**Kick-off: companion robot for home-care services**

A group of municipal home-care services is tendering for a wheeled humanoid robot. It will live with older people who are alone for much of the day. It should talk, listen, gesture, look around and come when called. We expect to build 2,000 a year. Price matters: this is a middle-range product.

**Moving about**
- Dry rooms with hard floors, at 0.25 m/s or more.
- Crosses the 10 mm door sills found in these homes, and stops by itself at a stair edge.
- At most 700 mm tall, to go under a dining table. Base within 350 x 350 mm. Passes a 600 mm gap with its arms lowered.
- At most 7.5 kg, since one carer will lift it.

**Gestures**
- Turns its head 50 degrees each way and looks up by 20.
- Waves either hand at the height of its face.
- Holds a card or small toy of 50 g that somebody puts into its hand.
- People will stroke its head, so the head and neck must not trap fingers.

**Energy**
- Runs 2 hours at an average of 25 W.
- Recharges within 4 hours from the services' stock adapter: 19 V, 3.4 A, plug 5.5 x 2.1 mm. It must not drive off while plugged in.
- Battery under 100 Wh, so that couriers take it under the small-battery rules.

**Ownership**
- The services repair robots in their own workshops with hand tools. They want the battery changed without opening the body, and the torso's electronics reached without taking the arms off.
- Each service wants its own accent colour on an otherwise common robot.

Processes and suppliers are open.

---

**What the homes ask of the base**

The sill and the stair edge decide the undercarriage. I size it for 7.5 kg, or 74 N, and budget 6.5 kg.

A robot balancing on two wheels needs little floor, but it falls when its power fails. Four castors with two rigid drive wheels stand safely, but lose their drive at a sill. With the front castors 10 mm up and the rear ones on the floor, the body over the axle rises by 10 x 112/192 = 5.8 mm, and rigid wheels would hang in the air.

So four swivel castors carry the body, and two 110 mm wheels between them are sprung. Each wheel drops 7.5 mm and rises 10.5. Its spring gives about 0.4 N/mm x 14 mm = 5.6 N. Through the arm's levers that is 5.6 x 77/46 = 9.4 N at the tyre, and the wheel module's own weight makes it 13 N.

**Getting over 10 mm**

The underside is 12 mm up. A skid beside each castor reaches down to 4 mm and meets the sill first, on a 16.5 degree slope. That leaves the 40 mm castor a 4 mm step. With friction of 0.3 on the skids, the front pair needs about 24 N x 0.65 = 16 N of push. The castors' step then takes up to 28 N x 0.75 = 21 N, since the raised body leans more on the castors.

The wheel arms pivot 46 mm ahead of the axle and 33 mm up, so forward pull presses the tyres down. With the front 6 mm up the springs have slackened, and each wheel bears about 9 N. At a friction of 0.7 each tyre can then pull 0.7 x 9/(1 - 0.7 x 33/46) = 13 N. The 21 N takes 0.58 N m per motor, for a moment a little over the 0.5 that it gives running, against 1.8 at stall.

The drive wheels are the doubtful part. They meet the edge at 35 degrees, which takes a friction of 0.7 by itself. Grooves 2 mm deep in the tread should catch the edge. Sills are taken forward only.

**Stopping before the stairs**

In braking the same pivot unloads the tyres. Grip is then 2 x 0.7 x 13/(1 + 0.7 x 33/46) = 12 N, or 1.6 m/s2 at 7.5 kg. From 0.29 m/s a stop at 1.4 m/s2 takes 30 mm. The foremost floor sensors look down 44 mm ahead of where the trailing front castors touch, which leaves 14 mm, or about 50 ms, for the electronics. At an edge 25 degrees aslant the lead is only 30 mm, so the controller holds the robot to 0.25 m/s, where a stop takes 22 and leaves 8 mm, or about 30 ms. Backwards, the robot is held to 0.15 m/s.

**A metal spine under loose shells**

Load-bearing shells would save brackets, but every repair would then take the structure apart. I put the load in a spine: a 2 mm steel base plate, two bent legs, a waist bearing and a bent torso frame. It stands on a moulded chassis, which carries the castors, the bell and the rim; most other shells hang on the metal. Sheet parts are laser-cut and bent in steel, or in aluminium for arms and head, and need no tools of their own at this volume.

**Joints that leave the servo only torque**

An arm held straight out with 50 g loads the shoulder with (0.26 x 0.055 + 0.18 x 0.196 + 0.05 x 0.27) x 9.81 = 0.62 N m, taking estimated link masses. The servo gives 0.6 N m running and 2 N m at stall. That suits a gesture, not a long hold. The elbow needs about 0.22 N m of its 0.3, and the nod about 0.15 of 0.3.

An arm screwed straight to a servo's disc would also bend the output shaft. At the shoulders and the neck's turn I therefore put a turned aluminium hub in two 20 x 27 x 4 bearings, 9 mm apart. The sideways arm puts about 0.8 N m on them, or 90 N each. The hub is hollow, so the leads pass through the joint. Nod, shoulder roll and elbow use servos with a disc at each end, held in a bent yoke. The waist has one 50 x 66 x 8 four-point bearing.

Driven fingers would add motors at the end of the arm, where they load the shoulder most. The toy is handed over, so the hand is a fixed curl round a 41 x 18 mm leaf-shaped opening. That alone can't clamp a thin card, so a slit lining of sponge rubber fills the opening. It pulls out for a thicker toy, and for the hand's screw, which is driven through there.

**Arms that clear the base**

Hanging straight down, the hands would meet the bell-shaped base shell. The arms rest about 21 degrees out instead, which makes the robot about 510 mm wide. The controller keeps a low arm off the skirt and the bell, since the joint ranges alone don't.

**Fingers at the neck**

The chin needs a long opening for the nod. The neck carries a ball-shaped hood of 36.5 mm radius about the nod axis, which leaves about 5 mm or less at the chin's edge.

With the yoke straight on a plain joint hub, the head would come within an estimated 2 mm of the torso at full turn and upward nod, and the nod can press there with about 1 N m/60 mm = 17 N. The neck's hub therefore has a stem that lifts the head by 30 mm. That leaves a finger its 25 even if the estimate is some millimetres out.

**Shells for 2,000 a year and several colours**

Silicone moulds wear out after some tens of casts, and printing shells 300 mm wide takes too long. Injection moulding suits the 57 kinds of plastic piece. Body and head walls are mostly 2.6 mm, upper-arm and forearm walls 2.2, and bosses have 0.7 degrees of draft. Many shell seams lap, so a small gap shows no light.

Painting whole robots would cost more than the accent needs. Most large shells are white ABS as moulded, and 20 separate kinds of ABS piece take the service's colour. Infrared windows are smoked polycarbonate. The chassis and wheels are PC-ABS.

**Power, charging and leads**

The bought lithium-ion pack holds 11.1 V x 5.2 Ah = 58 Wh. It feeds a 25 A, 7.4 V converter, and the eleven servos take 20.5 A if all stall. The adapter's 65 W covers 25 W of charging and the robot's 25 W together. While the cord is in, gates on the motion board brake both wheels whatever the controller asks.

The main switch sits low at the back, where nobody reaches it in a hurry. A red stop button high on the torso's back is therefore wired in series with it, through the logic lead, and cuts every drive.

Leads are threaded with their plugs on. A bow behind the column takes the waist's turn, and loops at roll and elbow pay out as the arm moves.

**Building and repairing it**

Castors and the finished undercarriage go into the chassis, followed by the sensors, rim, rear panel and battery. The bell is lowered over the column, and the skirt closes from front and rear. The torso frame, flanks, head and arms follow. Chest and back close last, after a trial run. The back carries the stop button, without which no drive has power, so a spare one on a long lead is plugged in for the trial. Four screws free the back, and four more the chest, with the arms in place. Two screws under the floor free the battery hatch.

**Check against the brief**

- Speed: met by calculation, 0.29 m/s at 50 rpm, which the controller holds to 0.25.
- 10 mm sill: to be tested, above all the drive wheels' grip on the edge. That takes all the friction I assume, and the motors' torque there has still to be worked out. If either falls short, wheels or motors must grow.
- Stair edge: to be tested. The straight approach works on paper, but slanting ones are unproven. If the electronics need more than their 30 ms, the sensors must lead further.
- Height: met, about 630 mm. A straight arm fully raised reaches about 615.
- Base: met, about 297 x 291 mm over rim and bumper, or up to 350 wide with the castors further out.
- 600 mm gap: met, about 510 mm with the arms at rest. The hands then hang about 200 mm from the middle, so they clear a 350 mm base too.
- Mass: 6.5 kg budgeted, to be weighed.
- Head: met, 60 degrees each way and 27 up.
- Wave: met. With the arm raised 140 degrees the palm is about 580 mm high, and the eyes are at about 536.
- 50 g: met in torque for gestures, though a straight arm held out slightly exceeds the running torque, so the controller must bend or lower it for a long hold. A thin card is met on paper: the lining is cut 1 mm too wide, so a 0.3 mm card finds it squeezed by 1.3/18 = 7%, which gives about 17 kPa. On 180 mm2 of the card's corner that is 3 N, and at a friction of 0.5 the two faces hold 3 N against a weight of 0.5. The hold itself is to be tested. For a toy too thick for the lining it isn't shown, since nothing clamps it: the services must name their toys, and a lining has to be cut to suit.
- Finger traps: met on paper. The chin's opening is covered, and at full turn and upward nod an estimated 2 + 30 = 32 mm stay between head and torso, where a finger needs 25.
- Running time: met on paper with a new pack, 58/25 = 2.3 hours. Once it has lost about 13% of its capacity, it no longer gives the 2 hours and must be replaced.
- Charging: met on paper, 2.6 hours at 2 A, which leaves 1.4 of the 4 for the slow finish.
- No driving while plugged in: to be tested. The gates are there to brake both wheels.
- Battery: met, 58 Wh.
- Service access: met, with two screws to the battery, and four each for the torso's back and chest while the arms stay on.
- Accent colour: met on the shells. The yokes, which show a little at shoulder and elbow, stay anodised gold.
- Talking, listening, coming when called: not shown. Speakers, microphones and camera are drawn; their software has to be written and tried.
- Price: not costed. Parts, moulds and assembly have to be priced before release, and the services asked for their limit.

Two weak spots lie outside the targets. The castors are only 122 mm apart across. A sideways push of about (64 x 61 - 13 x 156 + 13 x 34)/373 = 6 N at the shoulder, or 2318/620 = 4 N at the crown, lifts the far ones, and the robot leans about 9 degrees until the base's edge touches the floor. The castors, and with them the floor sensors and the drive wheels, which would else strike the front castors' wells, must move outward, in a base of up to 350 mm if a push test at the head asks it; each 10 mm adds (64 - 26) x 10/373 = 1 N. No joint has a brake, so raised arms may sink when the power goes or the stop button cuts it. How hard they then land has to be worked out; if it can hurt, the shoulders need a brake or a balancing spring.

A firm stand against a push is therefore missed, and holds up the release. The push test has to show how far out the castors go, and then the places of wheels and sensors, and the chassis and bell round them, have to be worked out. The model that follows doesn't have this.

design.py (build123d, millimetres) builds the pieces and their assembly, and ends with product, the parts list, where each made piece names the folder of its shop programs. Its other words: bodies: what moves as one, the first standing still; joins: how the copies of a body hold; joints: a tree, each at 0 in the pose drawn; stops: copies that meet at the end of a range; rolls: how it runs on the floor; springs: their two ends; cables: drawn only; order: each copy with the way it comes from, and how far; show: about six seconds of the product at work; along: threaded on before the wire is fixed; yearly: how many are made in a year; spec: the ratings, loads, sizes and flows of such a product; drives: what moves each axis; tools: tool points with their payload. Part 1 of 5:

FILE: design.py
import math
from bisect import bisect
from functools import cache
from itertools import accumulate

from build123d import *


# ---------------------------------------------------------------- axes
WHEEL_D, WHEEL_W, TRACK = 110, 22, 190  # a wheel meets a 10 mm sill at 35 degrees
WAIST_Y, WAIST_Z = -12, 262  # the waist's axis, and the face of its hub
NECK_Y, NOD_Z, NECK_RISE = 5, 481, 30  # the stem of the neck's hub lifts the head so far, to keep fingers free between head and torso
HEAD_CENTRE = (0, -4, 62)  # from the nod axis
SHOULDER_X, SHOULDER_Y, SHOULDER_Z = 134, 12, 373  # where pitch and roll cross
UPPER_ARM, FOREARM = 116, 118  # roll axis to elbow, elbow to the end of the cuff
ELBOW_SKEW = 25  # the elbow folds inward and this much forward

HEAD_YAW, HEAD_NOD = -12, 24
ARM_POSE = {"left": dict(pitch=30, roll=32, elbow=5, wrist=42), "right": dict(pitch=-3, roll=21, elbow=2, wrist=20)}
YAW_RANGE, NOD_RANGE, WAIST_RANGE = (-60, 60), (-15, 27), (-30, 30)
ARM_RANGE = dict(pitch=(-40, 140), roll=(0, 80), elbow=(0, 90), wrist=(-80, 80))

# ---------------------------------------------------------------- mouldings
WALL, LIMB_WALL = 2.6, 2.2
SEAM, BOND = 0.2, 0.1  # gap between two shells; glue line
LIP = 3  # at a seam, the inner half of one wall runs this far under the outer half of the other
DRAFT = math.tan(math.radians(1))
SHUT_OFF_DRAFT = 0.055  # over 3 degrees, where a mould's steel shuts on steel
BOSS_DRAFT = math.tan(math.radians(0.7))
BOSS_D, PILOT, PILOT_DEPTH = 6, 2.3, 6.8  # for a 2.9 screw for plastics
SMALL_BOSS_D, SMALL_PILOT, SMALL_PILOT_DEPTH = 5, 1.7, 5.8  # for a 2.2 screw for plastics
WELL_D, WELL_WALL, WELL_FLOOR = 6.4, 1.5, 2  # counterbored boss that a screw passes
M2, M2_5, M3, M4 = 2, 2.5, 3, 4
CLEAR = {M2: 2.3, M2_5: 2.8, M3: 3.4, M4: 4.5}
SPACER_D, SPACER_PRESS = {M2_5: 4, M3: 5}, 0.05  # brass spacers take a screw's force through a moulding

# Control sections of the upright bodies: z, half width, y of the front, of the widest line and of the back,
# fullness in front and behind (2 is an ellipse), rise toward the back, saddle (mm at 32 mm from the middle)
BELL_SIDE = [(24, 148, -139, 0, 150, 3, 2.8, 0, 0), (48, 147.5, -138.5, 0, 149, 3, 2.8, 0.04, 0.3), (74, 147, -138.5, 0, 147, 2.9, 2.7, 0.09, 0.7), (98, 143, -137.5, 0, 141, 2.8, 2.6, 0.14, 1)]
BELL_SHOULDER = [BELL_SIDE[-1], (112, 138, -136, 0, 135, 2.7, 2.55, 0.14, 1), (127, 126, -132, -1, 122, 2.5, 2.45, 0.15, 1.3), (139, 112, -125, -3, 107, 2.3, 2.3, 0.17, 1.7)]
BELL_SCOOP = [BELL_SHOULDER[-1], (145, 104, -119, -4, 98, 2.1, 2.3, 0.19, 2.1), (152, 96, -112, -5, 89, 1.9, 2.2, 0.21, 2.6), (162, 89, -105, -6, 82, 1.8, 2.2, 0.22, 3.2)]
SKIRT = [(166, 98, -115, -6, 91, 1.8, 2.2, 0.22, 2.6), (192, 92, -101, -6, 83, 1.9, 2.2, 0.22, 2.6), (221, 81, -90, -6, 72, 2, 2.1, 0.19, 2.6), (251, 71, -83, -6, 60, 2, 2, 0.14, 2.8)]
TORSO = [(255, 56, -68, -11, 46, 2, 2, 0.06, 0), (264, 69, -89, -8, 64, 2.2, 2.2, 0.04, 0), (295, 88, -94, -2, 74, 2.2, 2.3, 0, 0), (328, 91, -90, 4, 79, 2, 2.3, 0, 0),
         (352, 107, -88, 8, 80, 1.9, 2.2, 0, 0), (385, 108, -84, 8, 77, 1.9, 2.2, 0, 0), (414, 106, -77, 8, 69, 2, 2.1, 0.03, 2), (423, 85, -73, 8, 59, 2, 2, 0.05, 3.3),
         (425, 59, -67, 8, 52, 2.1, 2, 0.06, 3.9)]

# ---------------------------------------------------------------- base
FLOOR_Z, FLOOR = 12, 2.5  # underside and thickness of the chassis floor, which clears a 10 mm sill
DECK_Z = FLOOR_Z + FLOOR
RIM_Z, BELL_Z = 16, 24
BUMPER, BUMPER_END_Y = 2, -93
TOE, TOE_Y = (16, 1.8, 2.5), -138.9  # the tab under the bumper: width, thickness, height
BUMPER_PIP, BUMPER_PIP_X = (1.8, 2), 10  # one to each side of the tab: diameter and height
BAND = [(-150, 45.4), (-114, 46), (-101, 45), (-97, 40), (-92, 20)]  # y, z of the front band's top edge
SIDE_WINDOW = (66, 56, 14)  # length below and above, height
GRIP_Z, GRIP, GRIP_LEAN, GRIP_X = 73, (40, 64, 34), 5, 145.5  # length below and above, height
GRIP_DEPTH, GRIP_RISE, GRIP_WALL = 32, 35, 2  # the pocket climbs behind the bell's wall at this angle to the normal of its mouth
REAR_WINDOW, REAR_WINDOW_Z = (66, 24), 79
POSTS, POST_Z = [(s * x, y) for s in (1, -1) for x, y in ((110, -69), (130, 44), (102, 78))], 90
POST_RIB, WHEEL_SLOT = 20, (WHEEL_W + 4, 100)
RIM_LUGS, RIM_LUG_Z, RIM_LUG_R = [(s * x, y) for s in (1, -1) for x, y in ((127, -52), (119, 76))], 21.5, 4.5
# The body stands on four castors, which bear three fifths of its weight; the sprung wheels between them only drive it.
CASTOR_X, CASTOR_Y = 61, (-90, 102)  # swivel axes
CASTORS = [(s * CASTOR_X, y) for y in CASTOR_Y for s in (1, -1)]
CASTOR_WHEEL, CASTOR_TRAIL, CASTOR_H = (40, 14), 10, 52  # wheel's diameter and width
CASTOR_PLATE, CASTOR_PITCH, CASTOR_WELL_D, CASTOR_WELL_WALL = 40, 30, 63, 2
# A skid beside each castor rides up a sill first, and leaves the castor a step of 4 mm. Sills are taken forward, when the pull presses the wheels down.
SKID_X, SKID, SKID_FLAT, SKID_Z = 23, (3, 62), 8, 4  # width and length
BAY_Y, BATTERY, BAY_PLAY, HATCH_SCREW_X, BATTERY_PLUG_X = 56, (111, 19, 68), 0.5, 68, 38
# The controller holds the robot to 250 mm/s, from which it stops in 22 mm, and backing to 150 mm/s, from which it stops in 8. The floor sensors lead the front castors by 30 mm or more, and the rear ones by 13.
CLIFF_SENSORS, CLIFF_H = [(s * x, y, s * turn) for x, y, turn in ((31, -124, -5), (103, -91, 90), (105, 105, 130)) for s in (1, -1)], 6  # x, y, turn
RANGE_SENSORS, RANGE_SENSOR_Z = [(0, -130, 0), (111, -101.5, 50), (-111, -101.5, -50), (134, 0, 90), (-134, 0, -90)], 27  # x, y, turn
SENSOR_LUG = 12  # from a floor or range sensor's eye to each of its two screws
PANEL_Y, PANEL_Z, PANEL_SCREWS = 136, 64, [(s * 32, y) for y in (95, 109) for s in (1, -1)]  # it stands on the rear castors' wells
SKIRT_SEAM, SKIRT_RIM_SEAM_Y = [(-10, 0), (-10, 163), (0, 169), (-4, 300)], -2.5  # y, z
SKIRT_LIP_Z = (173, 243)
SKIRT_TUCK = (3, 6)  # the hem's step in and down
SKIRT_WINDOW_Z, SKIRT_WINDOW = 136, (35, 18)  # its top edge; width and height
SKIRT_SENSOR_Y, SKIRT_SENSOR_Z, SKIRT_SENSOR_PITCH = -88, 128, 46
SKIRT_FRONT_SCREWS = [(66, 171), (52, 204), (-52, 195), (-66, 180)]  # x, z; staggered, so that a driver passes the rear leg
SKIRT_REAR_SCREWS = [(-42, 204), (42, 195)]
WAIST_R, WAIST_SEAM_X, WAIST_LOW_Z = 62, 35, 212
WAIST_PEG_R, WAIST_PEG_D, WAIST_PEG_L = 42, 9, 9  # four pegs meet the bearing housing's legs 3 degrees past the waist's range
TRUNK_SLOT, TRUNK_SLOT_R = (20, 9), 53.5  # behind the bearing; it passes the trunk's plug

# ---------------------------------------------------------------- torso
TORSO_SEAM_Y = 8
FLANK_EDGE = [(42, 240), (43, 277), (44, 320), (46, 340), (51, 355), (60, 366), (70.5, 374), (83, 380.5), (93.5, 384), (99, 391), (100.5, 404), (100.5, 440)]  # x, z
FLANK_SHEAR = (0.012, -0.012)  # the edge's draft in x and z: chest and back come off between the flanks, which stay on with the arms
FLANK_LIP_Z, FLANK_LIP_T = (284, 368), 1.2
BELLY_RING = 3  # the section at which the chest is creased
RING_R, RING_X, RING_WELL_R, RING_FLOOR = 38, 105, 26.5, 1.5
FLANK_SCREW_R = 21.3
BUTTON_AT, BUTTON_D, BUTTON_LEAN, BUTTON_GROOVE = (0, -86, 365), 33, 6, 1.7
LENS_AT, LENS_D, LENS_DISH = (0, -89, 338), 11, 1.2  # the chest is dished so deep round it
BUTTON_SEAT, LENS_SEAT, SEAT_LEDGE, SEAT_TAPER = -5, -3, 1.2, 0.13  # depths of their ledges
SONAR_AT, SONAR_TURN, SONAR_LEAN = (61, -67.5, 319), 43, 0
SONAR_OVAL, SONAR_DEPTH, SONAR_PITCH, SONAR_D = (21, 50), 3.5, 23, 13
SONAR_FLANGE = (2, -4.2, 1.3)  # width, depth of its face, thickness
MIC_X, MIC_D, VENT_X, VENT = 85, 5, 94.5, (8, 3.5)
BOOT_Z, BOOT_WALL, BOOT_WEB = 413, 1, 1.2  # the rubber boot that lines both holes stands on the microphone
BOOT_TOP = [(80, 422.4), (89, 419.8), (99, 413.8)]  # x, z
CHEST_TOP_SCREWS, CHEST_TOP_Y = [(62, 391), (-62, 391)], -42  # x, z
CHEST_LOW_SCREWS, CHEST_LOW_Y = [(14, 281), (-14, 281)], -66
CHEST_SENSOR_SCREWS, CHEST_SENSOR_Y = [(13, 342), (-13, 342)], -76.5
TOUCH_ELECTRODE, TOUCH_PAD = 3, (16, 8, 4)  # conductive foam, squeezed by a sixth, brings the module's electrode to the back of the button
BACK_SCREWS = [(56, 378), (-56, 378), (27, 283), (-27, 283)]
STOP_Y, STOP_Z, STOP_D, STOP_DEPTH, STOP_TURRET = 79, 392, 16, 28, 31  # the stop button's seat in the back, its thread and depth, and the turret that gives it a level seat
COLLAR_Z, COLLAR_SCREWS = 413, [(22.5, -2.5), (-22.5, -2.5)]  # at the neck; its screws lie under the neck's sleeve
NECK_R, NECK_LOW_Z, NECK_TOP_Z, NECK_WALL = 26.5, 409, 487, 2.1
HOOD_R = 36.5  # throat and nape are a ball about the nod axis, so that no finger gets under the chin's edge

# ---------------------------------------------------------------- head, about its centre
# Control sections from the middle to the ear: x, y and z of the centre, front, back, down, up, fullness, lean
HEAD = [(0, 0, -5, 86, 86, 79, 93, 2.2, 0), (30, 0, -5, 82, 83, 78, 91, 2.2, 0), (57, 1, -6, 68, 71, 67, 85, 2.2, 0.05), (76, 3, -12, 52, 49, 52, 63, 2.1, 0.1),
        (84, 1, -19, 36, 36, 36, 36, 2, 0.13)]
CREASE_X, CREASE = 47, 1.8  # the two ridges on the crown
BROW = [(-95, -4.5), (-82, -4.3), (-69, 2), (-58, 5), (-43, 7), (-28, 5)]  # y, z of the seam between crown and face
NAPE = [(30, -5.5), (44, -5), (59, -3), (74, -4), (95, -5)]  # between crown and chin
JAW = [(-53, -95), (-45, -77), (-36, -61), (-24, -38)]  # between face and chin
BROW_LIP_Y, NAPE_LIP_Y = -47, 58  # where the lips under the crown end
EAR_AT, EAR_LEAN, EAR_R, EAR_WELL_R, EAR_DEPTH, EAR_DISC_R = (83.5, 1, -19), 7.5, 38, 28, 15, 25
EAR_SCREW, EAR_PLUG_HOLE, EAR_TAPER = 21, 13, 0.16
EAR_HOOKS, EAR_HOOK_W, EAR_CATCH_Z, EAR_BARB = (90, 210, 330), 6, -8.5, 0.5
EAR_SEAT_Z, BAFFLE_Z, EAR_SLIT, EAR_PADS, SPEAKER_D = -3, -1.6, 1.1, 44, 36  # the disc stands on four pads on this circle
EAR_PIN_HOLE = (11.5, 2.5)  # behind the middle; diameter
EYE_AT, EYE_TURN, EYE_LEAN, EYE_TILT, EYE = (36, -75.5, -7), 24, -2, 8, (35, 43)
EYE_RIM, EYE_RING, EYE_DEPTH, EYE_BAR = 2.6, 3.4, 6, 6
EYE_FLANGE = (2, -3.15, 1.4)  # width, depth of its face, thickness
BRIDGE_Z = (-9.5, -3.4)
MOUTH_Z, MOUTH = -36.3, (12, 3.8)  # its top edge; width and height
CAMERA_AT, CAMERA_LEAN, CAMERA_OVAL, CAMERA_LENS_D = (0, -65.5, 52), 18, (10, 21), 7
CAMERA_WINDOW_T, CAMERA_LENS = 2, (1.2, 0.6, 1.4)  # the lens: depth of its seat, heights of its rim and its crown
CAMERA_LENS_WALL, CAMERA_LENS_HOLLOW_R = 1.9, 7.2  # its hollow back cancels the dome's optical power
NECK_SLOT = (-35, 43, 28)  # front, back, half width
CHIN_SCREWS = [(36, 52), (-36, 52)]  # x, y
STAY_Z, STAY_W, STAY_SCREW = 66, 16, (29, 21)  # the two stays under the crown: top, width, x and half pitch of the screws
FACE_SCREWS, EYE_BOARD_Y = [(25, -36), (-25, -36)], -58  # x, z
EYE_TAB_W = 16  # the head frame's two tabs, which lie on the eye board's back
CAMERA_TAB_Y, CAMERA_Z = -52, 52.5  # the camera's seat and its axis: its barrel stands close behind the cover lens
CAMERA_SCREWS = [(0, CAMERA_Z - 13), (0, CAMERA_Z - 25)]

# ---------------------------------------------------------------- arms: z runs up the limb, +x is its outer side
# Control sections: z, inner and outer half width, half depth, fullness
UPPER = [(28, 6, 7, 9, 2), (27, 20, 22, 23, 2.2), (14, 28, 32, 31, 2.4), (-4, 28, 35, 32, 2.4), (-15, 28, 36, 32, 2.4), (-19, 28, 32, 31.5, 2.3), (-36, 29, 32, 31, 2.2),
         (-64, 29, 29.5, 29.5, 2.1), (-92, 26, 26, 26.5, 2)]
UPPER_HEM = [(-34, -65), (-26, -71.5), (-15, -86.5), (0, -91), (13, -84.5), (23, -71), (32, -64)]  # x, z
HEM_DRAFT = 0.1  # its rise toward the front and the back; the mould shuts on it
ARM_LIP, ARM_LIP_Z = 2, (-54, -38, 10)  # its lower end, and its upper end on the inner and the outer side
SLOT_HALF, SLOT_LEAN, SLOT_PAST, TRIM = 23.6, 42, 3, 2.2
ELBOW = [(57, 25, 25, 25, 2), (40, 24.5, 24.5, 24.2, 2), (26, 21.5, 23, 23.2, 2.1), (14, 18, 22, 24.5, 2.4), (-2, 19.5, 22, 25, 2.6), (-15, 16, 17.5, 24, 2.6), (-19.3, 4, 4, 21, 2.6)]
ELBOW_CHEEK, ELBOW_LEDGE, ELBOW_WALL = 19, 10, 1.8
ELBOW_SLIT = [(0, 0), (-30, 6), (-30, -30), (24, -30)]  # x, z: the wrist's lead swings in it
SLEEVE = [(20, 28, 28.5, 29.5, 2.1), (-16, 33, 35, 33.5, 2.1), (-56, 36, 39, 35, 2.1), (-90, 37, 40, 36, 2.1)]
SLEEVE_TOP = [(0, 19), (50, 20), (90, 17), (120, 2), (150, -20), (180, -31)]  # degrees from the outer side, z
SLEEVE_SEAM = [(0, 9), (50, 9), (90, 5), (120, -12), (150, -34), (180, -45)]
SLEEVE_LIP_X, SLEEVE_LIP_Z = -13.5, -21  # edge of the lip that closes the crook of the elbow
CUFF_Z, CUFF_TAPER, CUFF_WALL = -90, 2.5, 3.4
CUFF_LIP, RIM_LIP = 6, 4  # the glued laps of the forearm
CUFF_SCREWS, WRIST_SERVO_Z = [(7, 11.5), (-7, -11.5)], 29
WRIST_BEARING, WRIST_SPAN = (10, 15, 4), 11  # two 6700 in the cuff carry the hand
STEM_D, STEM_FLAT, STEM_HEAD, STEM_HEAD_Z = 9.96, 3.5, (11.6, 3), WRIST_SPAN + WRIST_BEARING[2]
SPLINE = (20, 4.8, 4.2)  # the micro servo's: teeth, tip and root diameter
WRIST_DISC_R, WRIST_DISC_Z, WRIST_NOTCH, WRIST_NOTCH_AT = 21, (-3.9, -1.5), 3, 45  # a notch in its rim, this far to each side of the fingers
WRIST_NECK_D, PALM_TOP_Z = 13, -8
HAND_Z, HAND_SPLIT_X, HAND_WALL = -37, -5, 2  # the hand's centre under the cuff, where thumb and fingers meet
# Control sections from there to the back of each: x, half width, down, up, fullness at the tip and at the wrist
FINGERS = [(-6.5, 23.5, 32.5, 32.5, 3, 4), (7, 23.1, 31, 32.2, 3, 4), (17, 21.5, 24, 31, 2.8, 3.6), (21.6, 16, 13, 24, 2.4, 2.8), (22, 4, 3.5, 5, 2, 2)]
THUMB = [(-7, 16, 28, 32.5, 3.4, 4), (-15, 15.7, 26.5, 32, 3, 3.6), (-22.5, 14.5, 21, 29, 2.8, 3), (-25.7, 10, 11, 20, 2.3, 2.4), (-26, 4, 4, 5, 2, 2)]
FINGER_PITCH, FINGER_GAP, FINGER_ROOT_Z = 10.5, (1.5, 2.5), -42  # the gap at the tips and at the roots
GRASP, GRASP_Z, GRASP_L, GRASP_TIP_R = (-8, 10), -35.5, 44, 3  # the leaf-shaped opening: its bulge toward the thumb and toward the fingers
PALM_WALL, PALM_WEB = 2, 2.4
LINING_W, LINING_SLIT = 32, (0.2, 34)  # the slit's width and length; the lining is cut 1 mm too wide for the grasp, which presses the slit shut
STEM_FOOT_Z, STEM_SCREW_Z, STEM_ACCESS = -13.5, -15.8, 5  # a driver reaches the stem's screw through the hand
STEM_PILOT_Z, STEM_RELIEF = -5, 0.12  # two narrow flats keep the mould's parting off the bearing seat

# ---------------------------------------------------------------- drives and frames
SHEET, BEND_R = 2, 2
FOLD = SHEET + BEND_R
BOARD_T, STANDOFF_H, STANDOFF_HOLE = 1.6, 8, 4.2
CLINCH = {M2_5: (4.2, 6.3, 1.5), M3: (4.2, 6.3, 1.5), M4: (5.4, 7.9, 2)}  # self-clinching nuts: hole, body, height
NUT_HOLE = {thread: sizes[0] for thread, sizes in CLINCH.items()}
GROMMET = (12, 8, 16, 2, SHEET)  # hole, bore, flange, its thickness, panel
CABLE_HOLE, GROMMET_ROOM, DRIVER_HOLE = GROMMET[0], GROMMET[2] + 0.5, 7
SERVO_NOSE, SERVO_TAIL, SERVO_W, SERVO_FACE = 10, 30, 20, 16  # twin-shaft bus servo, 40 x 20 x 32
HORN_D, HORN_FACE, HORN_T, HORN_PCD = 18, 19.5, 3, 12
HORN_PLAY, HORN_SPIGOT, HORN_HOLE = 0.02, 2, 21  # a hub is bored H7 to go so far over the horn's h7 rim, which centres it
HORN_HOLES = [(HORN_PCD / 2 * math.cos(a), HORN_PCD / 2 * math.sin(a)) for a in map(math.radians, range(45, 360, 90))]
SERVO_HOLES = [(x, y) for x in (-16, -26) for y in (6.5, -6.5)]
YOKE_REACH, YOKE_W, YOKE_PCD, YOKE_TURN = 24, 18, 25, 22.5
FORK_PLAY, LEAD_IN = 0.1, 0.5  # on each side of a servo in its yoke or bracket; chamfer
YOKE_HOLES = [(x * YOKE_PCD / 2 * math.cos(math.radians(YOKE_TURN)), y * YOKE_PCD / 2 * math.sin(math.radians(YOKE_TURN))) for x in (1, -1) for y in (1, -1)]
BRACKET_REACH, BRACKET_W, BRACKET_NOSE, BRACKET_PCD = UPPER_ARM / 2, 22, 12.5, 17
SHELL_SCREWS, FRONT_SHELL_SCREWS = (34, 46), (15, 42)  # along the bracket from the servo's axis; across and along
HUB_L, HUB_FLANGE, HUB_FLOOR, HUB_BORE, HUB_PORT = 27.5, (30, 4), 2.5, 17, (6, 6.2, 4)  # port: width, height, depth past the axis
HUB_CLOCK = 45  # a shoulder hub's port looks this far ahead of the hanging arm; the leads come from straight ahead
STOP_PIN, STOP_PIN_R, STOP_LUG_R, JOINT_STOP = (2, 8), 17.8, 18.2, 97  # the pin in a hub's flange meets a lug of the housing before the port's edge meets a lead
BEARING = (20, 27, 4)  # 6704
HOUSING_H, HOUSING_D, HOUSING_LEG, BEARING_SPAN, HEAD_ROOM = 24, 33, 13.5, 9, 2.5
SHAFT_PLAY, SEAT_PLAY, END_PLAY = 0.04, 0.2, 0.6  # the bearings are bonded with the hub centred on the horn; its shoulder stays clear
WAIST_HUB_L, WAIST_FLANGE, WAIST_BORE = 24.5, (66, 4), 45
WAIST_BEARING = (50, 66, 8)
WAIST_HOUSING_H, WAIST_HOUSING_D, WAIST_HOUSING_LEG, WAIST_HUB_SCREW = 21, 73, 28, 20.5
PLATE_TOP = SERVO_FACE + SHEET  # from a servo's middle to the far face of the plate that it hangs on
FORK_TOP = PLATE_TOP + FORK_PLAY
WAIST_PLATE_Z = WAIST_Z - WAIST_HUB_L - HORN_FACE + PLATE_TOP
HUB_X = SHOULDER_X - YOKE_REACH - 2 * SHEET  # drum and cap lie between yoke and hub
NECK_HUB_Z = NOD_Z - YOKE_REACH - SHEET
FRAME_X, FRAME_TOP_Z = (face - HUB_L - HORN_FACE + PLATE_TOP for face in (HUB_X, NECK_HUB_Z - NECK_RISE))
FRAME_Y, FRAME_LOW_Z = 36, WAIST_Z + SHEET
HEAD_PLATE_Z = BRACKET_REACH - HEAD_CENTRE[2]
COLUMN_W, COLUMN_HALF, COLUMN_FOOT, FOOT_W, COLUMN_FOOT_SCREW = 72, 38, 15, 16, (34, 9)
PLATE_LOW_Z = 20  # it lies on bosses; the heads of its screws stand between it and the chassis floor
PLATE_Z = PLATE_LOW_Z + SHEET
PLATE_SCREWS = [(s * x, y) for s in (1, -1) for x, y in ((16, -85), (58, -24), (52, 32))]
MOTOR_X, MOTOR_OFFSET, MOTOR_PCD = 78, 7, 31  # 37 mm gear motor
PIVOT_Y, PIVOT_Z, PIVOT_D, PIVOT_EYE, PIVOT_PLAY = -46, 33, 5, 7, 0.5
ARM_W, ARM_TOP_Z, ARM_ROOF, MOUNT_L = 32, 51, (3, 17), 22  # the roof's edges lie so far behind the pivot
SPRING_X, SPRING_Y, SPRING_POST, SHELF_Z, SHELF_SLOT = 68, 31, 50, 36, (11, 7)  # the spring stands on a shelf of the arm, round a post on the base plate
SPRING_D, SPRING_WIRE, SPRING_COILS, SPRING_FREE = 10, 0.8, 13, 48  # a wheel bears 13 N, and 1.2 N more for each mm that it rises
SPRING_L = PLATE_Z + SPRING_POST - SHELF_Z - SHEET
ARM_X = MOTOR_X + SHEET - ARM_W / 2  # the wheel arm's middle
ARM_DROP, ARM_RISE = 9, 14  # degrees: from a level floor a wheel drops 7.5 mm and rises 10.5
COLUMN_BOARD, COLUMN_HOLES, COLUMN_BOARD_Z = (90, 80), (56, 70), 126  # the motion board in front, the power board behind
HUB_BOARD, HUB_HOLES, HUB_BOARD_Z = (84, 56), (74, 46), 333
COMPUTER_HOLES, COMPUTER_Z = (58, 49), 324
CONVERTER_HOLES = (42, 50)
TRUNK_D, LOGIC_D, LOOM_D, SERVO_LEAD_D = 6, 3, 3, 2.5
CLIP_AT, CLIP_REACH = (5, 281), 8  # the trunk's clip: x and z of its screw; from there to the cable
LEAD_CLIP = (10, 8, 1)  # the foot of the clip on the arm bracket that holds the elbow's lead


# ================================================================ sculpted surfaces
AROUND, BELL_STEPS = 32, 4  # points on a section; sections between two creases


def blend(rows, count):
    """Sections at even steps along the fair curve (a cubic B-spline) that the control rows span."""
    spans, fine = len(rows) - 3, []
    knots = [0, 0, 0, *range(spans + 1), spans, spans, spans]
    for i in range(401):
        u = spans * i / 400
        k = min(int(u), spans - 1)
        d = list(rows[k:k + 4])
        for r in (1, 2, 3):
            for j in range(3, r - 1, -1):
                a = (u - knots[j + k]) / (knots[j + k + 4 - r] - knots[j + k])
                d[j] = mixed(d[j - 1], d[j], a)
        fine.append(d[3])
    run = [0, *accumulate(math.hypot(b[0] - a[0], max(abs(q - p) for p, q in zip(a[1:], b[1:]))) for a, b in zip(fine, fine[1:]))]
    return [looked_up(run, fine, run[-1] * i / (count - 1)) for i in range(count)]


def mixed(a, b, share):
    return [p + (q - p) * share for p, q in zip(a, b)]


def looked_up(keys, rows, key):
    i = min(max(bisect(keys, key), 1), len(keys) - 1)
    return mixed(rows[i - 1], rows[i], (key - keys[i - 1]) / (keys[i] - keys[i - 1]))


def oval(left, right, low, high, n_low, n_high):
    """Points round a superellipse, from its top toward the right."""
    points = []
    for k in range(AROUND):
        s, c = math.sin(2 * math.pi * k / AROUND), math.cos(2 * math.pi * k / AROUND)
        n = n_high if c > 0 else n_low
        r = (abs(s) ** n + abs(c) ** n) ** (-1 / n)
        points.append((r * s * (right if s > 0 else left), r * c * (high if c > 0 else low)))
    return points


def upright_ring(z, half, front, mid, back, n_front, n_back, rise, saddle):
    return [Vector(x, mid + y, z + rise * (mid + y) - saddle * (mid + y) ** 2 / 1000) for x, y in oval(half, half, mid - front, back - mid, n_front, n_back)]


def limb_ring(z, inner, outer, depth, n):
    return [Vector(x, y, z) for x, y in oval(inner, outer, depth, depth, n, n)]


def stepped(row, inward, up):
    """An upright section drawn in all round and lifted, each point equally far up from the height where it was."""
    z, half, front, mid, back, *rest = row
    plan = upright_ring(z, half - inward, front + inward, mid, back - inward, *rest)
    return [Vector(q.X, q.Y, p.Z + up) for p, q in zip(upright_ring(*row), plan)]


def inset(rings, depth):
    """The sections of the surface that lies this far under the given one."""
    def normal(i, k):
        along = rings[min(i + 1, len(rings) - 1)][k] - rings[max(i - 1, 0)][k]
        return along.cross(rings[i][(k + 1) % AROUND] - rings[i][k - 1]).normalized()

    middle = len(rings) // 2
    outward = math.copysign(1, normal(middle, 0).dot(rings[middle][0] - rings[middle][AROUND // 2]))
    return [[p - normal(i, k) * (outward * depth) for k, p in enumerate(ring)] for i, ring in enumerate(rings)]


def hoop(ring):
    return Wire([Edge.make_spline(ring, periodic=True, parameters=list(range(AROUND + 1)))])


def surface(rings):
    return Shell.make_loft([hoop(ring) for ring in rings], ruled=len(rings) == 2).faces()


def walled(*stretches):
    """A closed wall: each stretch of sections is lofted smooth, and a straight band runs from its end to the next one's start."""
    faces = []
    for rings, following in zip(stretches, [*stretches[1:], stretches[0]]):
        faces += surface(rings) if len(rings) > 1 else []
        faces += surface([rings[-1], following[0]]) if rings[-1] is not following[0] else []
    return Solid(Shell(faces))


def filled(rings):
    """The solid within the sections, closed by a shallow lid at each end."""
    faces = list(surface(rings))
    for ring in (rings[0], rings[-1]):
        centre = sum(ring, Vector()) / AROUND
        facing = (ring[0] - ring[AROUND // 2]).cross(ring[AROUND // 4] - ring[-AROUND // 4]).normalized()
        lid = [centre + (p - centre - facing * (p - centre).dot(facing)) * 0.5 for p in ring]
        faces += [*surface([ring, lid]), Face(hoop(lid))]
    return Solid(Shell(faces))


def stacked(*stretches):
    """The solid within flat sections. Each stretch of them is lofted smooth, and starts where the last one ended."""
    return Solid(Shell([*(face for rings in stretches for face in surface(rings)), Face(hoop(stretches[0][0])), Face(hoop(stretches[-1][-1]))]))


def shell_of(rings, wall):
    return walled(rings, inset(rings, wall)[::-1])


@cache
def bell_rings():
    side, shoulder, scoop = ([upright_ring(*row) for row in blend(rows, BELL_STEPS + 1)] for rows in (BELL_SIDE, BELL_SHOULDER, BELL_SCOOP))
    return side + shoulder[1:] + scoop[1:]


def creased(rings):
    """The bell's side, shoulder and scoop, which meet in two soft creases."""
    return [rings[k:k + BELL_STEPS + 1] for k in range(0, len(rings) - 1, BELL_STEPS)]


@cache
def bell_shell():
    return walled(*creased(bell_rings()), *creased(inset(bell_rings(), WALL)[::-1]))


@cache
def bell_side(depth):
    """The body that ends this far under the bell's upright side."""
    return filled(creased(inset(bell_rings(), depth))[0])


@cache
def skirt_rings():
    return [upright_ring(*row) for row in blend(SKIRT, 7)]


@cache
def torso_rings():
    return [upright_ring(*row) for row in blend(TORSO, 24)]


@cache
def head_rings():
    rings = []
    for x, y, z, front, back, down, up, n, lean in blend([(-r[0], *r[1:-1], -r[-1]) for r in HEAD[:0:-1]] + HEAD, 41):
        ridge = CREASE * (abs(x) - CREASE_X) / 4 / (1 + ((abs(x) - CREASE_X) / 4) ** 2) * 2 * math.exp(-((abs(x) - CREASE_X) / 18) ** 2)
        lift = lambda v: 1 + ridge / up * max(v / up, 0) ** 2
        ring = [Vector(x + lean * v, y + u * lift(v), z + v * lift(v)) for u, v in oval(front, back, down, up, n, n)]
        rings.append(ring[AROUND // 2:] + ring[:AROUND // 2])
    return rings


@cache
def upper_rings():
    return [limb_ring(*row) for row in blend(UPPER, 28)]


@cache
def shell(rings_of, wall):
    return shell_of(rings_of(), wall)


@cache
def mid_wall(rings_of, wall):
    """The body that ends half way through a shell's wall: bosses are trimmed by it, and rebates are cut to it."""
    return filled(inset(rings_of(), wall / 2))


@cache
def lip_wall(rings_of, wall):
    """The body that ends at the outer face of a lip, a glue line under the rebate."""
    return filled(inset(rings_of(), wall / 2 + BOND))


# ================================================================ features
X, Y, Z = Vector(1, 0, 0), Vector(0, 1, 0), Vector(0, 0, 1)
FOOT = (Align.CENTER, Align.CENTER, Align.MIN)
TOP = (Align.CENTER, Align.CENTER, Align.MAX)


def facing(at, turn=0, lean=0):
    """A plane on the skin: z points out of it, turned from the front toward +x and leaning up; y is up."""
    return Plane(Pos(*at) * Rot(0, 0, turn) * Rot(90 - lean, 0, 0))


def pin(at, way, d, length, draft=0.0):
    """A round bar from a point; with draft it grows along the way."""
    plane = Plane(at, z_dir=way)
    return Solid.make_cone(d / 2, d / 2 + draft * length, length, plane) if draft else Solid.make_cylinder(d / 2, length, plane)


def block(x0, x1, y0, y1, z0, z1):
    return Solid.make_box(x1 - x0, y1 - y0, z1 - z0, Plane((x0, y0, z0)))


def outline(*runs):
    """A closed wire: a smooth curve through each run of three or more points, and straight lines between the runs."""
    edges = []
    for run, following in zip(runs, [*runs[1:], runs[0]]):
        edges += [Edge.make_spline([Vector(p) for p in run])] if len(run) > 2 else [Edge.make_line(*run)] if len(run) == 2 else []
        edges.append(Edge.make_line(run[-1], following[0]))
    return Wire(edges)


def shifted(points, dy, dz):
    return [(y + dy, z + dz) for y, z in points]


def across(*runs, reach=200):
    """A side-view outline (y, z) drawn through the whole width."""
    return Solid.extrude(Face(outline(*[[(-reach, y, z) for y, z in run] for run in runs])), X * 2 * reach)


def tapered(plane, figure, *levels):
    """A solid through levels (height over the plane, growth all round) of a figure(growth)."""
    return Solid.make_loft([(plane.offset(height) * figure(growth)).wire() for height, growth in levels], ruled=True)


def ellipse(width, height):
    return lambda g: Face(Wire([Edge.make_ellipse(width / 2 + g, height / 2 + g)]))


def rounded(points, radius):
    """A polygon with round corners, as a figure that can grow."""
    def figure(g):
        face = Face(Wire.make_polygon(points))
        wire = face.fillet_2d(radius, face.vertices()).outer_wire()
        return Face(wire.offset_2d(g) if g else wire)
    return figure


def oblong(width, height, radius):
    return rounded([(-width / 2, -height / 2), (width / 2, -height / 2), (width / 2, height / 2), (-width / 2, height / 2)], radius)


def trapezium(low, high, height, radius):
    return rounded([(-low / 2, -height / 2), (low / 2, -height / 2), (high / 2, height / 2), (-high / 2, height / 2)], radius)


def screw_bosses(points, way, within, small=False, reach=90):
    """Bosses from their seats along the way to the wall. Their pilot holes, for screws for plastics, go down to the wall, or as far as a core pin can."""
    d, pilot, depth = (SMALL_BOSS_D, SMALL_PILOT, SMALL_PILOT_DEPTH) if small else (BOSS_D, PILOT, PILOT_DEPTH)
    bosses = [(pin(p, way, d, reach, BOSS_DRAFT) & within).solid() for p in points]
    heights = [max((at - Vector(p)).length for at, _ in boss.find_intersection_points(Axis(p, way))) for p, boss in zip(points, bosses)]
    add(bosses)
    add([pin(p, way, pilot + 0.1, min(max(height - 1, depth), 10 * pilot), -BOSS_DRAFT) for p, height in zip(points, heights)], mode=Mode.SUBTRACT)


def screw_wells(points, way, within, reach=90):
    """Hollow bosses from their seats out through the wall, for screws that are driven from outside."""
    add([(pin(p, way, WELL_D + 2 * WELL_WALL, reach, BOSS_DRAFT) & within).solid() for p in points])
    add([pin(Vector(p) + way * WELL_FLOOR, way, WELL_D, reach, BOSS_DRAFT) for p in points], mode=Mode.SUBTRACT)
    add([pin(Vector(p) - way, way, CLEAR[M3], WELL_FLOOR + 2) for p in points], mode=Mode.SUBTRACT)


def turned(points, mode=Mode.ADD):
    """Revolves an outline of (radius, z) about z."""
    add(Solid.revolve(Face(Wire.make_polygon([(r, 0, z) for r, z in points])), 360, Axis.Z), mode=mode)


def flange(figure, width, face, thickness):
    """The rim by which an insert lies against the back of a wall."""
    add(tapered(Plane.XY, figure, (face, width), (face - thickness, width + DRAFT * thickness)))


def sine(degrees):
    return math.sin(math.radians(degrees))


def cosine(degrees):
    return math.cos(math.radians(degrees))


def circle_of(d, count, start=0):
    return [(d / 2 * cosine(start + 360 * k / count), d / 2 * sine(start + 360 * k / count)) for k in range(count)]


def corners(width, height):
    return [(x * width / 2, y * height / 2) for x in (1, -1) for y in (1, -1)]


# ================================================================ base shells
def plan_ring(inward, z):
    return stepped(BELL_SIDE[0], inward, z - BELL_Z)


def band_cutter(gap):
    edge = shifted(BAND, gap, gap)
    return across(edge[:1], [tuple(p) for p in blend(edge[1:], 7)], [(edge[0][0], edge[-1][1])])


def band_lip(gap):
    """The strip behind the bell that the band's lip lies in."""
    (front, z_front), (back, z_back) = BAND[:2]
    return across([(front, z_front + LIP + gap), (back - 5 + gap, z_back + LIP + gap)], [(back - 4 + gap, z_back - 5), (front, z_back - 5)])


def side_window_cutter(side, gap):
    low, high, height = SIDE_WINDOW
    figure = trapezium(low + 5, high, height + 7, 3)
    return tapered(facing((side * 135, 0, BELL_Z + height / 2 - 3.5), side * 90), figure, (0, gap + 0.2), (20, gap - 0.2))


def grip_plane(side):
    return facing((side * GRIP_X, 0, GRIP_Z), side * 90, GRIP_LEAN)


def grip_slide(side):
    """The window for a carrying grip, drawn sideways out of the mould."""
    return tapered(facing((side * GRIP_X, 0, GRIP_Z), side * 90), trapezium(*GRIP, 6), (-9, -0.15), (10, 0.2), (60, 0.2 + 50 * SHUT_OFF_DRAFT))


def rear_slide():
    """The window for the rear panel, drawn backward out of the mould."""
    return tapered(facing((0, PANEL_Y, REAR_WINDOW_Z), 180), oblong(*REAR_WINDOW, 4), (-2, -0.15), (20, 0.25), (60, 0.25 + 40 * SHUT_OFF_DRAFT))


@cache
def bell_moulding():
    with BuildPart() as bell:
        add(bell_shell())
        add(block(-200, 200, -200, 200, 0, BELL_Z + SEAM), mode=Mode.SUBTRACT)
        add([band_cutter(BOND), side_window_cutter(1, BOND), side_window_cutter(-1, BOND)], mode=Mode.SUBTRACT)
        add([rebate & bell_side(WALL / 2) for rebate in (band_lip(SEAM), side_window_cutter(1, LIP + SEAM), side_window_cutter(-1, LIP + SEAM))], mode=Mode.SUBTRACT)
        screw_bosses([(x, y, POST_Z) for x, y in POSTS], Z, mid_wall(bell_rings, WALL))
    return bell.part


def make_bell():
    with BuildPart() as bell:
        add(bell_moulding())
        add([grip_slide(1), grip_slide(-1), rear_slide()], mode=Mode.SUBTRACT)
    return bell.part


def make_front_band():
    with BuildPart() as band:
        add(bell_shell())
        add(across([(-150, BELL_Z + 0.8), (-85, BELL_Z + 0.1)], [(-85, 0), (-150, 0)]), mode=Mode.SUBTRACT)
        add(band_cutter(0), mode=Mode.INTERSECT)
        add((band_lip(0) & bell_side(WALL / 2 + BOND)) - bell_side(WALL + 0.4))
    return band.part


def make_side_window():
    with BuildPart() as window:
        add(bell_shell())
        add(block(-200, 200, -200, 200, 0, BELL_Z + SEAM), mode=Mode.SUBTRACT)
        add(side_window_cutter(1, 0) + (side_window_cutter(1, LIP) & bell_side(WALL / 2 + BOND)), mode=Mode.INTERSECT)
    return window.part


def make_grip():
    """A hand-hold in each side of the bell: the fingers hook up behind its upper edge. It goes in from inside; z is the pocket's axis."""
    figure, (low, _, height), mouth = trapezium(*GRIP, 6), GRIP, Plane(Rot(-GRIP_RISE, 0, 0))

    def pocket(growth, depth):
        return Solid.make_loft([(Pos(0, 0, -down) * (mouth.offset(-1) * figure(growth - DRAFT * down))).wire() for down in (0, depth)], ruled=True)

    with BuildPart() as grip:
        add(tapered(mouth, figure, (1.2, -0.5), (0.6, -0.2), (-4.5, -0.12)))
        add(tapered(mouth, lambda growth: Pos(0, -height / 2) * oblong(low + 4, 12, 3)(growth), (-3.1, 0), (-4.9, 0)))  # the flange
        add(pocket(GRIP_WALL - 3.8, GRIP_DEPTH + GRIP_WALL))
        add([tapered(mouth, figure, (1.3, -2), (-1, -3.8)), pocket(-3.8, GRIP_DEPTH)], mode=Mode.SUBTRACT)
    return grip.part


def make_base_rim():
    top, wall = BELL_Z, hoop(plan_ring(0.8, RIM_LUG_Z)).edge().positions([k / 200 for k in range(100, -1, -1)])
    with BuildPart() as rim:
        add(walled([plan_ring(0.6, RIM_Z)], [plan_ring(-0.4, top - 2)], [plan_ring(-0.3, top)], [plan_ring(4.1, top)], [plan_ring(4.2, top - 1.6)], [plan_ring(2, top - 1.8)], [plan_ring(1.9, RIM_Z)]))
        with BuildSketch(Plane.XY.offset(RIM_LUG_Z)):
            for x, y in RIM_LUGS:
                roots = [(math.copysign(looked_up([p.Y for p in wall], wall, edge)[0], x), edge) for edge in (y - RIM_LUG_R, y + RIM_LUG_R)]
                Polygon(*[(x, y - RIM_LUG_R), *roots, (x, y + RIM_LUG_R)][::1 if x > 0 else -1], align=None)
            with Locations(*RIM_LUGS):
                Circle(RIM_LUG_R)
                Circle(CLEAR[M3] / 2, mode=Mode.SUBTRACT)
        extrude(amount=2, dir=Z)
        bumper = walled([plan_ring(-BUMPER + 1, RIM_Z - 1)], [plan_ring(-BUMPER, RIM_Z + 1)], [plan_ring(-BUMPER + 0.2, top - 1.2)], [plan_ring(-BUMPER + 1.2, top - 0.2)],
                        [plan_ring(1.4, top - 0.2)], [plan_ring(1.2, RIM_Z - 1)])
        add(bumper & across([(-160, 0), (BUMPER_END_Y - 1.5, 0)], [(BUMPER_END_Y + 1.5, 40), (-160, 40)]))
        add(tapered(Plane((0, TOE_Y, RIM_Z - 1)), oblong(*TOE[:2], 0.6), (0, 0), (-TOE[2], -0.15)))
        add([pin((s * BUMPER_PIP_X, TOE_Y, RIM_Z - 1), -Z, *BUMPER_PIP, -0.15) for s in (1, -1)])
    return rim.part


@cache
def skirt_shell():
    inward, down = SKIRT_TUCK
    outside = skirt_rings()
    inside = [stepped(row, WALL + 0.1, 0) for row in blend(SKIRT, 7)]
    return walled(outside, inside[::-1], [stepped(SKIRT[0], inward + 1.5, -down + 0.5)], [stepped(SKIRT[0], inward, -down)])


def skirt_window_cutter(gap):
    width, height = SKIRT_WINDOW

    def mouth(g):
        face = Face(Wire.make_polygon([(-width / 2 - 1.5 - 1.5 * g, g), (-width / 2 + 7 - 0.7 * g, -height - g), (width / 2 - 7 + 0.7 * g, -height - g), (width / 2 + 1.5 + 1.5 * g, g)]))
        face = face.fillet_2d(12 + g, face.vertices().group_by(Axis.Y)[0])
        return face.fillet_2d(2 + g, face.vertices().group_by(Axis.Y)[-1])
    return tapered(facing((0, -92, SKIRT_WINDOW_Z)), mouth, (0, gap + 0.4), (30, gap - 0.2))


def skirt_cutter(side):
    """All that lies behind (1) or in front of (-1) the skirt's seam."""
    seam = shifted(SKIRT_SEAM, -side * SEAM / 2, side * SEAM / 4)
    return across(seam[:2], seam[2:], [(side * 140, 300), (side * 140, 0)])


def skirt_lip(gap):
    """The strip in front of the seam that the rear half's lip lies in."""
    low, high = SKIRT_LIP_Z[0] - gap, SKIRT_LIP_Z[1] + gap
    ends = [(looked_up([z for _, z in SKIRT_SEAM], SKIRT_SEAM, z)[0], z) for z in (low, high)]
    return across(shifted(ends, -LIP - gap, 0), shifted(ends, 1, 0)[::-1])


def make_skirt_front():
    within = mid_wall(skirt_rings, WALL)
    with BuildPart() as skirt:
        add(skirt_shell())
        add([skirt_cutter(1), skirt_window_cutter(BOND)], mode=Mode.SUBTRACT)
        add([skirt_lip(SEAM) & within, skirt_window_cutter(LIP + SEAM) & within], mode=Mode.SUBTRACT)
        screw_bosses([(x, WAIST_Y - COLUMN_HALF, z) for x, z in SKIRT_FRONT_SCREWS], -Y, within)
        screw_bosses([(s * SKIRT_SENSOR_PITCH / 2, SKIRT_SENSOR_Y, SKIRT_SENSOR_Z) for s in (1, -1)], -Y, within, small=True)
    return skirt.part


def make_skirt_rear():
    with BuildPart() as skirt:
        add(skirt_shell())
        screw_wells([(x, WAIST_Y + COLUMN_HALF, z) for x, z in SKIRT_REAR_SCREWS], Y, mid_wall(skirt_rings, WALL))
        add(skirt_cutter(-1) - (skirt_lip(0) & lip_wall(skirt_rings, WALL)), mode=Mode.SUBTRACT)
    return skirt.part


def make_skirt_window():
    with BuildPart() as window:
        add(skirt_shell())
        add(skirt_window_cutter(0) + (skirt_window_cutter(LIP) & lip_wall(skirt_rings, WALL)), mode=Mode.INTERSECT)
    return window.part


def skirt_rim_rings():
    """Its upper side and its underside, each from the outer edge to the bore."""
    def bore(radius, up):
        return [Vector(0, WAIST_Y, p.Z + up) + Vector(p.X, p.Y - WAIST_Y, 0).normalized() * radius for p in upright_ring(*SKIRT[-1])]

    upper = [stepped(SKIRT[-1], inward, up) for inward, up in ((0, BOND), (0.1, 1.6), (1.6, 3.4), (3.6, 4))] + [bore(WAIST_R + 1, 2)]
    return upper, [upper[0], stepped(SKIRT[-1], WALL + 0.2, BOND), stepped(SKIRT[-1], WALL + 1.2, 0.8), bore(WAIST_R + 1.1, -0.6), upper[-1]]


def skirt_rim_cutter(side):
    """All that lies behind (1) or in front of (-1) the rim's seam."""
    seam = [(SKIRT_RIM_SEAM_Y - side * (SEAM / 4 + SHUT_OFF_DRAFT * (z - SKIRT[-1][0] + 3)), z) for z in (205, 290)]
    return across(seam, [(side * 140, 290), (side * 140, 205)])


def skirt_rim(side):
    upper, under = skirt_rim_rings()
    with BuildPart() as rim:
        add(walled(*[[ring] for ring in upper + under[-2:0:-1]]))
        add(skirt_rim_cutter(-side), mode=Mode.SUBTRACT)
    return rim.part


def make_skirt_rim_front():
    return skirt_rim(-1)


def make_skirt_rim_rear():
    return skirt_rim(1)

def make_waist_collar():
    """It turns with the torso; z = 0 is the face of the waist hub."""
    low = WAIST_LOW_Z - WAIST_Z
    with BuildPart() as collar:
        turned([(WAIST_BORE / 2, 0), (WAIST_R - 3.2, 0), (WAIST_R - 2.4, low), (WAIST_R, low), (WAIST_R - 0.8, SHEET - 1), (WAIST_R - 1.8, SHEET), (WAIST_BORE / 2, SHEET)])
        for side in (1, -1):  # the edges of the belly plate
            turn = math.degrees(math.asin(WAIST_SEAM_X / WAIST_R)) * side
            groove = [Wire.make_polygon([(-w, -WAIST_R - 1, z), (w, -WAIST_R - 1, z), (w / 2, -r, z), (-w / 2, -r, z)]) for z, w, r in ((low - 1, 0.5, WAIST_R - 0.7), (SHEET + 1, 1.4, WAIST_R - 1.6))]
            add(Solid.make_loft(groove, ruled=True).rotate(Axis.Z, turn), mode=Mode.SUBTRACT)
        pegs = circle_of(2 * WAIST_PEG_R, 4)
        add([pin((x, y, -WAIST_PEG_L), Z, WAIST_PEG_D, WAIST_PEG_L + 1, DRAFT) for x, y in pegs])
        add([pin((x, y, 2 - WAIST_PEG_L), Z, WAIST_PEG_D - 4, WAIST_PEG_L + 1, DRAFT) for x, y in pegs], mode=Mode.SUBTRACT)
        with BuildSketch():
            with Locations((0, TRUNK_SLOT_R)):
                SlotOverall(*TRUNK_SLOT)
            with Locations(*WAIST_HOLES):
                Circle((SPACER_D[M3] - SPACER_PRESS) / 2)
        extrude(amount=SHEET, mode=Mode.SUBTRACT)
    return collar.part


# ================================================================ torso shells
def flank_cutter(side, gap):
    """All that lies outside the edge between a flank and the chest or back."""
    wires = []
    for y in (-110, TORSO_SEAM_Y, 110):
        dx, dz = (abs(y - TORSO_SEAM_Y) * s for s in FLANK_SHEAR)
        edge = [(side * (x + dx - gap), y, z + dz + gap) for x, z in FLANK_EDGE]
        wires.append(outline(edge, [(side * 130, y, edge[-1][2]), (side * 130, y, edge[0][2])]))
    return Solid.make_loft(wires, ruled=True)


@cache
def torso_shell():
    def creased_at_belly(rings):
        return [rings[:BELLY_RING], rings[BELLY_RING - 1:BELLY_RING + 1], rings[BELLY_RING:]]

    with BuildPart() as torso:
        add(walled(*creased_at_belly(torso_rings()), *[rings[::-1] for rings in creased_at_belly(inset(torso_rings(), WALL))[::-1]]))
        add(pin((0, WAIST_Y, 235), Z, 2 * WAIST_R, 45), mode=Mode.SUBTRACT)
    return torso.part


def flank_strips(side, section, past=0):
    """One along a flank's front edge, and one along its rear edge. The section's points are taken from the middle of the wall: across the seam, and inward."""
    edge, (low, high), strips = Edge.make_spline([Vector(side * x, TORSO_SEAM_Y, z) for x, z in FLANK_EDGE]), FLANK_LIP_Z, []
    marks = [p for p in edge.positions([k / 40 for k in range(41)]) if low - past < p.Z < high + past]
    for out in (-1, 1):
        way = (side * FLANK_SHEAR[0], out, FLANK_SHEAR[1])
        line = [max((at for at, _ in mid_wall(torso_rings, WALL).find_intersection_points(Axis(p, way))), key=lambda at: out * at.Y) for p in marks]
        strips.append(Solid.make_loft([Wire.make_polygon([p - (side * u, out * v, 0) for u, v in section]) for p in line]))
    return strips


@cache
def torso_panels():
    with BuildPart() as panels:
        add(torso_shell())
        add([flank_cutter(side, SEAM / 2) for side in (1, -1)], mode=Mode.SUBTRACT)
        add([seat for side in (1, -1) for seat in flank_strips(side, [(-1, -BOND), (3 * LIP, 0.15), (3 * LIP, 6), (-1, 6)], 6)], mode=Mode.SUBTRACT)  # they lie on the flanks' lips
        with BuildSketch(Plane.XY.offset(405)):
            with Locations((MIC_X, TORSO_SEAM_Y), (-MIC_X, TORSO_SEAM_Y)):
                Circle(MIC_D / 2)
            with Locations((VENT_X, TORSO_SEAM_Y), (-VENT_X, TORSO_SEAM_Y)):
                SlotOverall(*VENT)
        extrude(amount=25, mode=Mode.SUBTRACT)
    return panels.part


def button_plane():
    return facing(BUTTON_AT, 0, BUTTON_LEAN)


def make_chest():
    within = mid_wall(torso_rings, WALL)
    with BuildPart() as chest:
        add(torso_panels())
        add(block(-120, 120, TORSO_SEAM_Y - SEAM / 2, 120, 200, 450), mode=Mode.SUBTRACT)
        for plane, d, seat in ((button_plane(), BUTTON_D, BUTTON_SEAT), (facing(LENS_AT), LENS_D, LENS_SEAT)):  # pockets with a ledge
            d, floor = d + 2 * SEAT_TAPER * seat, plane.offset(seat - SEAT_LEDGE).origin
            add(pin(floor, plane.z_dir, d + 2.8, 8, SEAT_TAPER) & within)
            add([pin(plane.offset(seat).origin, plane.z_dir, d, 8, SEAT_TAPER), pin(floor + Y * 2, -Y, d - 2 * SEAT_LEDGE - 0.3, 6, 2 * DRAFT)], mode=Mode.SUBTRACT)
        dish = facing(LENS_AT, 0, BUTTON_LEAN)
        add(pin(dish.offset(-2 * LENS_DISH).origin, dish.z_dir, LENS_D - 3 * LENS_DISH, 3 * LENS_DISH, 1.5), mode=Mode.SUBTRACT)
        screw_bosses([(x, CHEST_TOP_Y, z) for x, z in CHEST_TOP_SCREWS] + [(x, CHEST_LOW_Y, z) for x, z in CHEST_LOW_SCREWS], -Y, within)
        screw_bosses([(x, CHEST_SENSOR_Y, z) for x, z in CHEST_SENSOR_SCREWS], -Y, within, small=True)
    return chest.part


def make_back():
    with BuildPart() as back:
        add(torso_panels())
        add(block(-120, 120, -120, TORSO_SEAM_Y + SEAM / 2, 200, 450), mode=Mode.SUBTRACT)
        screw_wells([(x, FRAME_Y, z) for x, z in BACK_SCREWS], Y, mid_wall(torso_rings, WALL))
        add(pin((0, STOP_Y, STOP_Z), -Y, STOP_TURRET, 19, DRAFT) - mid_wall(torso_rings, WALL))  # the stop button's turret
        add([pin((0, STOP_Y - WALL, STOP_Z), -Y, STOP_TURRET - 2 * WALL, 25, DRAFT), pin((0, STOP_Y + 1, STOP_Z), -Y, STOP_D + 0.2, WALL + 2)], mode=Mode.SUBTRACT)
        with BuildSketch(facing((0, 60, 335), 180)):  # cooling slots
            with GridLocations(1, 7, 1, 5):
                SlotOverall(44, 2.5)
        extrude(amount=25, taper=-1, mode=Mode.SUBTRACT)
    return back.part


def sonar_plane(side):
    return facing((side * SONAR_AT[0], *SONAR_AT[1:]), side * SONAR_TURN, SONAR_LEAN)


def sonar_figure():
    return oblong(*SONAR_OVAL, SONAR_OVAL[0] / 2 - 1)


@cache
def make_left_flank():
    seat = FRAME_X + HOUSING_H
    ring_plane = Plane((0, SHOULDER_Y, SHOULDER_Z), x_dir=Y, z_dir=X)
    with BuildPart() as ring:
        turned([(RING_R + 2, 78), (RING_R, RING_X - 3.5), (RING_R - 1, RING_X - 1.5), (RING_R - 4, RING_X - 0.8), (RING_R - 4.5, RING_X), (RING_WELL_R, RING_X), (RING_WELL_R - 0.2, seat + RING_FLOOR),
                (STOP_LUG_R + 0.5, seat + RING_FLOOR), (STOP_LUG_R + 0.5, seat), (RING_WELL_R + 2, seat), (RING_WELL_R + 2.3, RING_X - 2.6), (RING_R - 5, RING_X - 2.8),
                (RING_R - 2.6, seat - 0.5), (RING_R - 0.6, 78)])
        with Locations(*[(s * FLANK_SCREW_R, 0, seat + RING_FLOOR) for s in (1, -1)]):
            Hole(1.25, 3)
    with BuildPart() as flank:
        add(torso_shell() & block(20, 130, -120, 120, 200, 450))
        add(pin((80, SHOULDER_Y, SHOULDER_Z), X, 2 * RING_R + 1, 40, -0.085), mode=Mode.SUBTRACT)
        add((ring_plane * ring.part) - (mid_wall(torso_rings, WALL) - pin((seat - 1, SHOULDER_Y, SHOULDER_Z), X, 2 * RING_R - 2, 20)))
        add(flank_cutter(1, -SEAM / 2), mode=Mode.INTERSECT)
        add(flank_strips(1, [(-1, 0), (LIP, 0.1), (LIP, FLANK_LIP_T - 0.1), (-1, FLANK_LIP_T)]))
        add(tapered(sonar_plane(1), sonar_figure(), (-7, BOND + 0.1), (5, BOND - 0.1)), mode=Mode.SUBTRACT)
    return flank.part


def make_right_flank():
    with BuildPart() as flank:
        add(make_left_flank().mirror(Plane.YZ))
    return flank.part


def make_sonar_bezel():
    _, face, thickness = SONAR_FLANGE
    with BuildPart() as bezel:
        add(tapered(Plane.XY, sonar_figure(), (0, -0.06), (face - thickness, 0.04)))
        flange(sonar_figure(), *SONAR_FLANGE)
        add(tapered(Plane.XY, sonar_figure(), (0.1, -1), (-SONAR_DEPTH, -3)), mode=Mode.SUBTRACT)
        with Locations((0, SONAR_PITCH / 2, 0), (0, -SONAR_PITCH / 2, 0)):
            Hole(SONAR_D / 2)
        with Locations((-3.5, 0, 0)):
            Hole(2.2)
    return bezel.part


def make_chest_button():
    """A touch key with a groove round it, lit from behind; it lies a little under the chest, on a ledge."""
    r, seat, groove = BUTTON_D / 2 - BUTTON_GROOVE, BUTTON_SEAT, BUTTON_SEAT + 1.6
    rim, foot = (BUTTON_D / 2 - BOND + SEAT_TAPER * z for z in (groove, seat))
    with BuildPart() as button:
        turned([(0, -1.1), (r - 0.6, -1.4), (r - 0.05, -1.9), (r, groove), (rim, groove), (foot, seat), (r - 1.8, seat), (r - 1.9, -3.3), (0, -3.1)])
    return button.part


def make_chest_lens():
    r = LENS_D / 2 - BOND
    with BuildPart() as lens:
        turned([(0, 0), (r - 1, -0.2), (r - 0.7 * SEAT_TAPER, -0.7), (r + SEAT_TAPER * LENS_SEAT, LENS_SEAT), (0, LENS_SEAT)])
    return lens.part


def make_microphone_boot():
    """It seals the microphone to the round hole in the shoulder, and lines the vent beside it. y = 0 is the seam between chest and back."""
    ports = [(Plane((MIC_X, 0, BOOT_Z)), lambda g: Face(Wire.make_circle(MIC_D / 2 + g))), (Plane((VENT_X, 0, BOOT_Z)), oblong(*VENT, VENT[1] / 2 - BOND))]
    with BuildPart() as boot:
        add([tapered(plane, figure, (0, -BOND), (10, -BOND - 10 * DRAFT)) for plane, figure in ports])
        add(tapered(Plane(((MIC_X + VENT_X) / 2, 0, BOOT_Z)), oblong(VENT_X - MIC_X, 2 * BOOT_WEB, 0.5), (0, 0), (BOOT_WEB, -0.1)))
        add([tapered(plane, figure, (0, -BOOT_WALL - BOND), (10, -BOOT_WALL - BOND - 10 * DRAFT)) for plane, figure in ports], mode=Mode.SUBTRACT)
        with BuildSketch(Plane.XZ):
            Polygon(*BOOT_TOP, *[(x, z + 12) for x, z in BOOT_TOP[::-1]], align=None)
        extrude(amount=MIC_D, both=True, mode=Mode.SUBTRACT)
    return boot.part
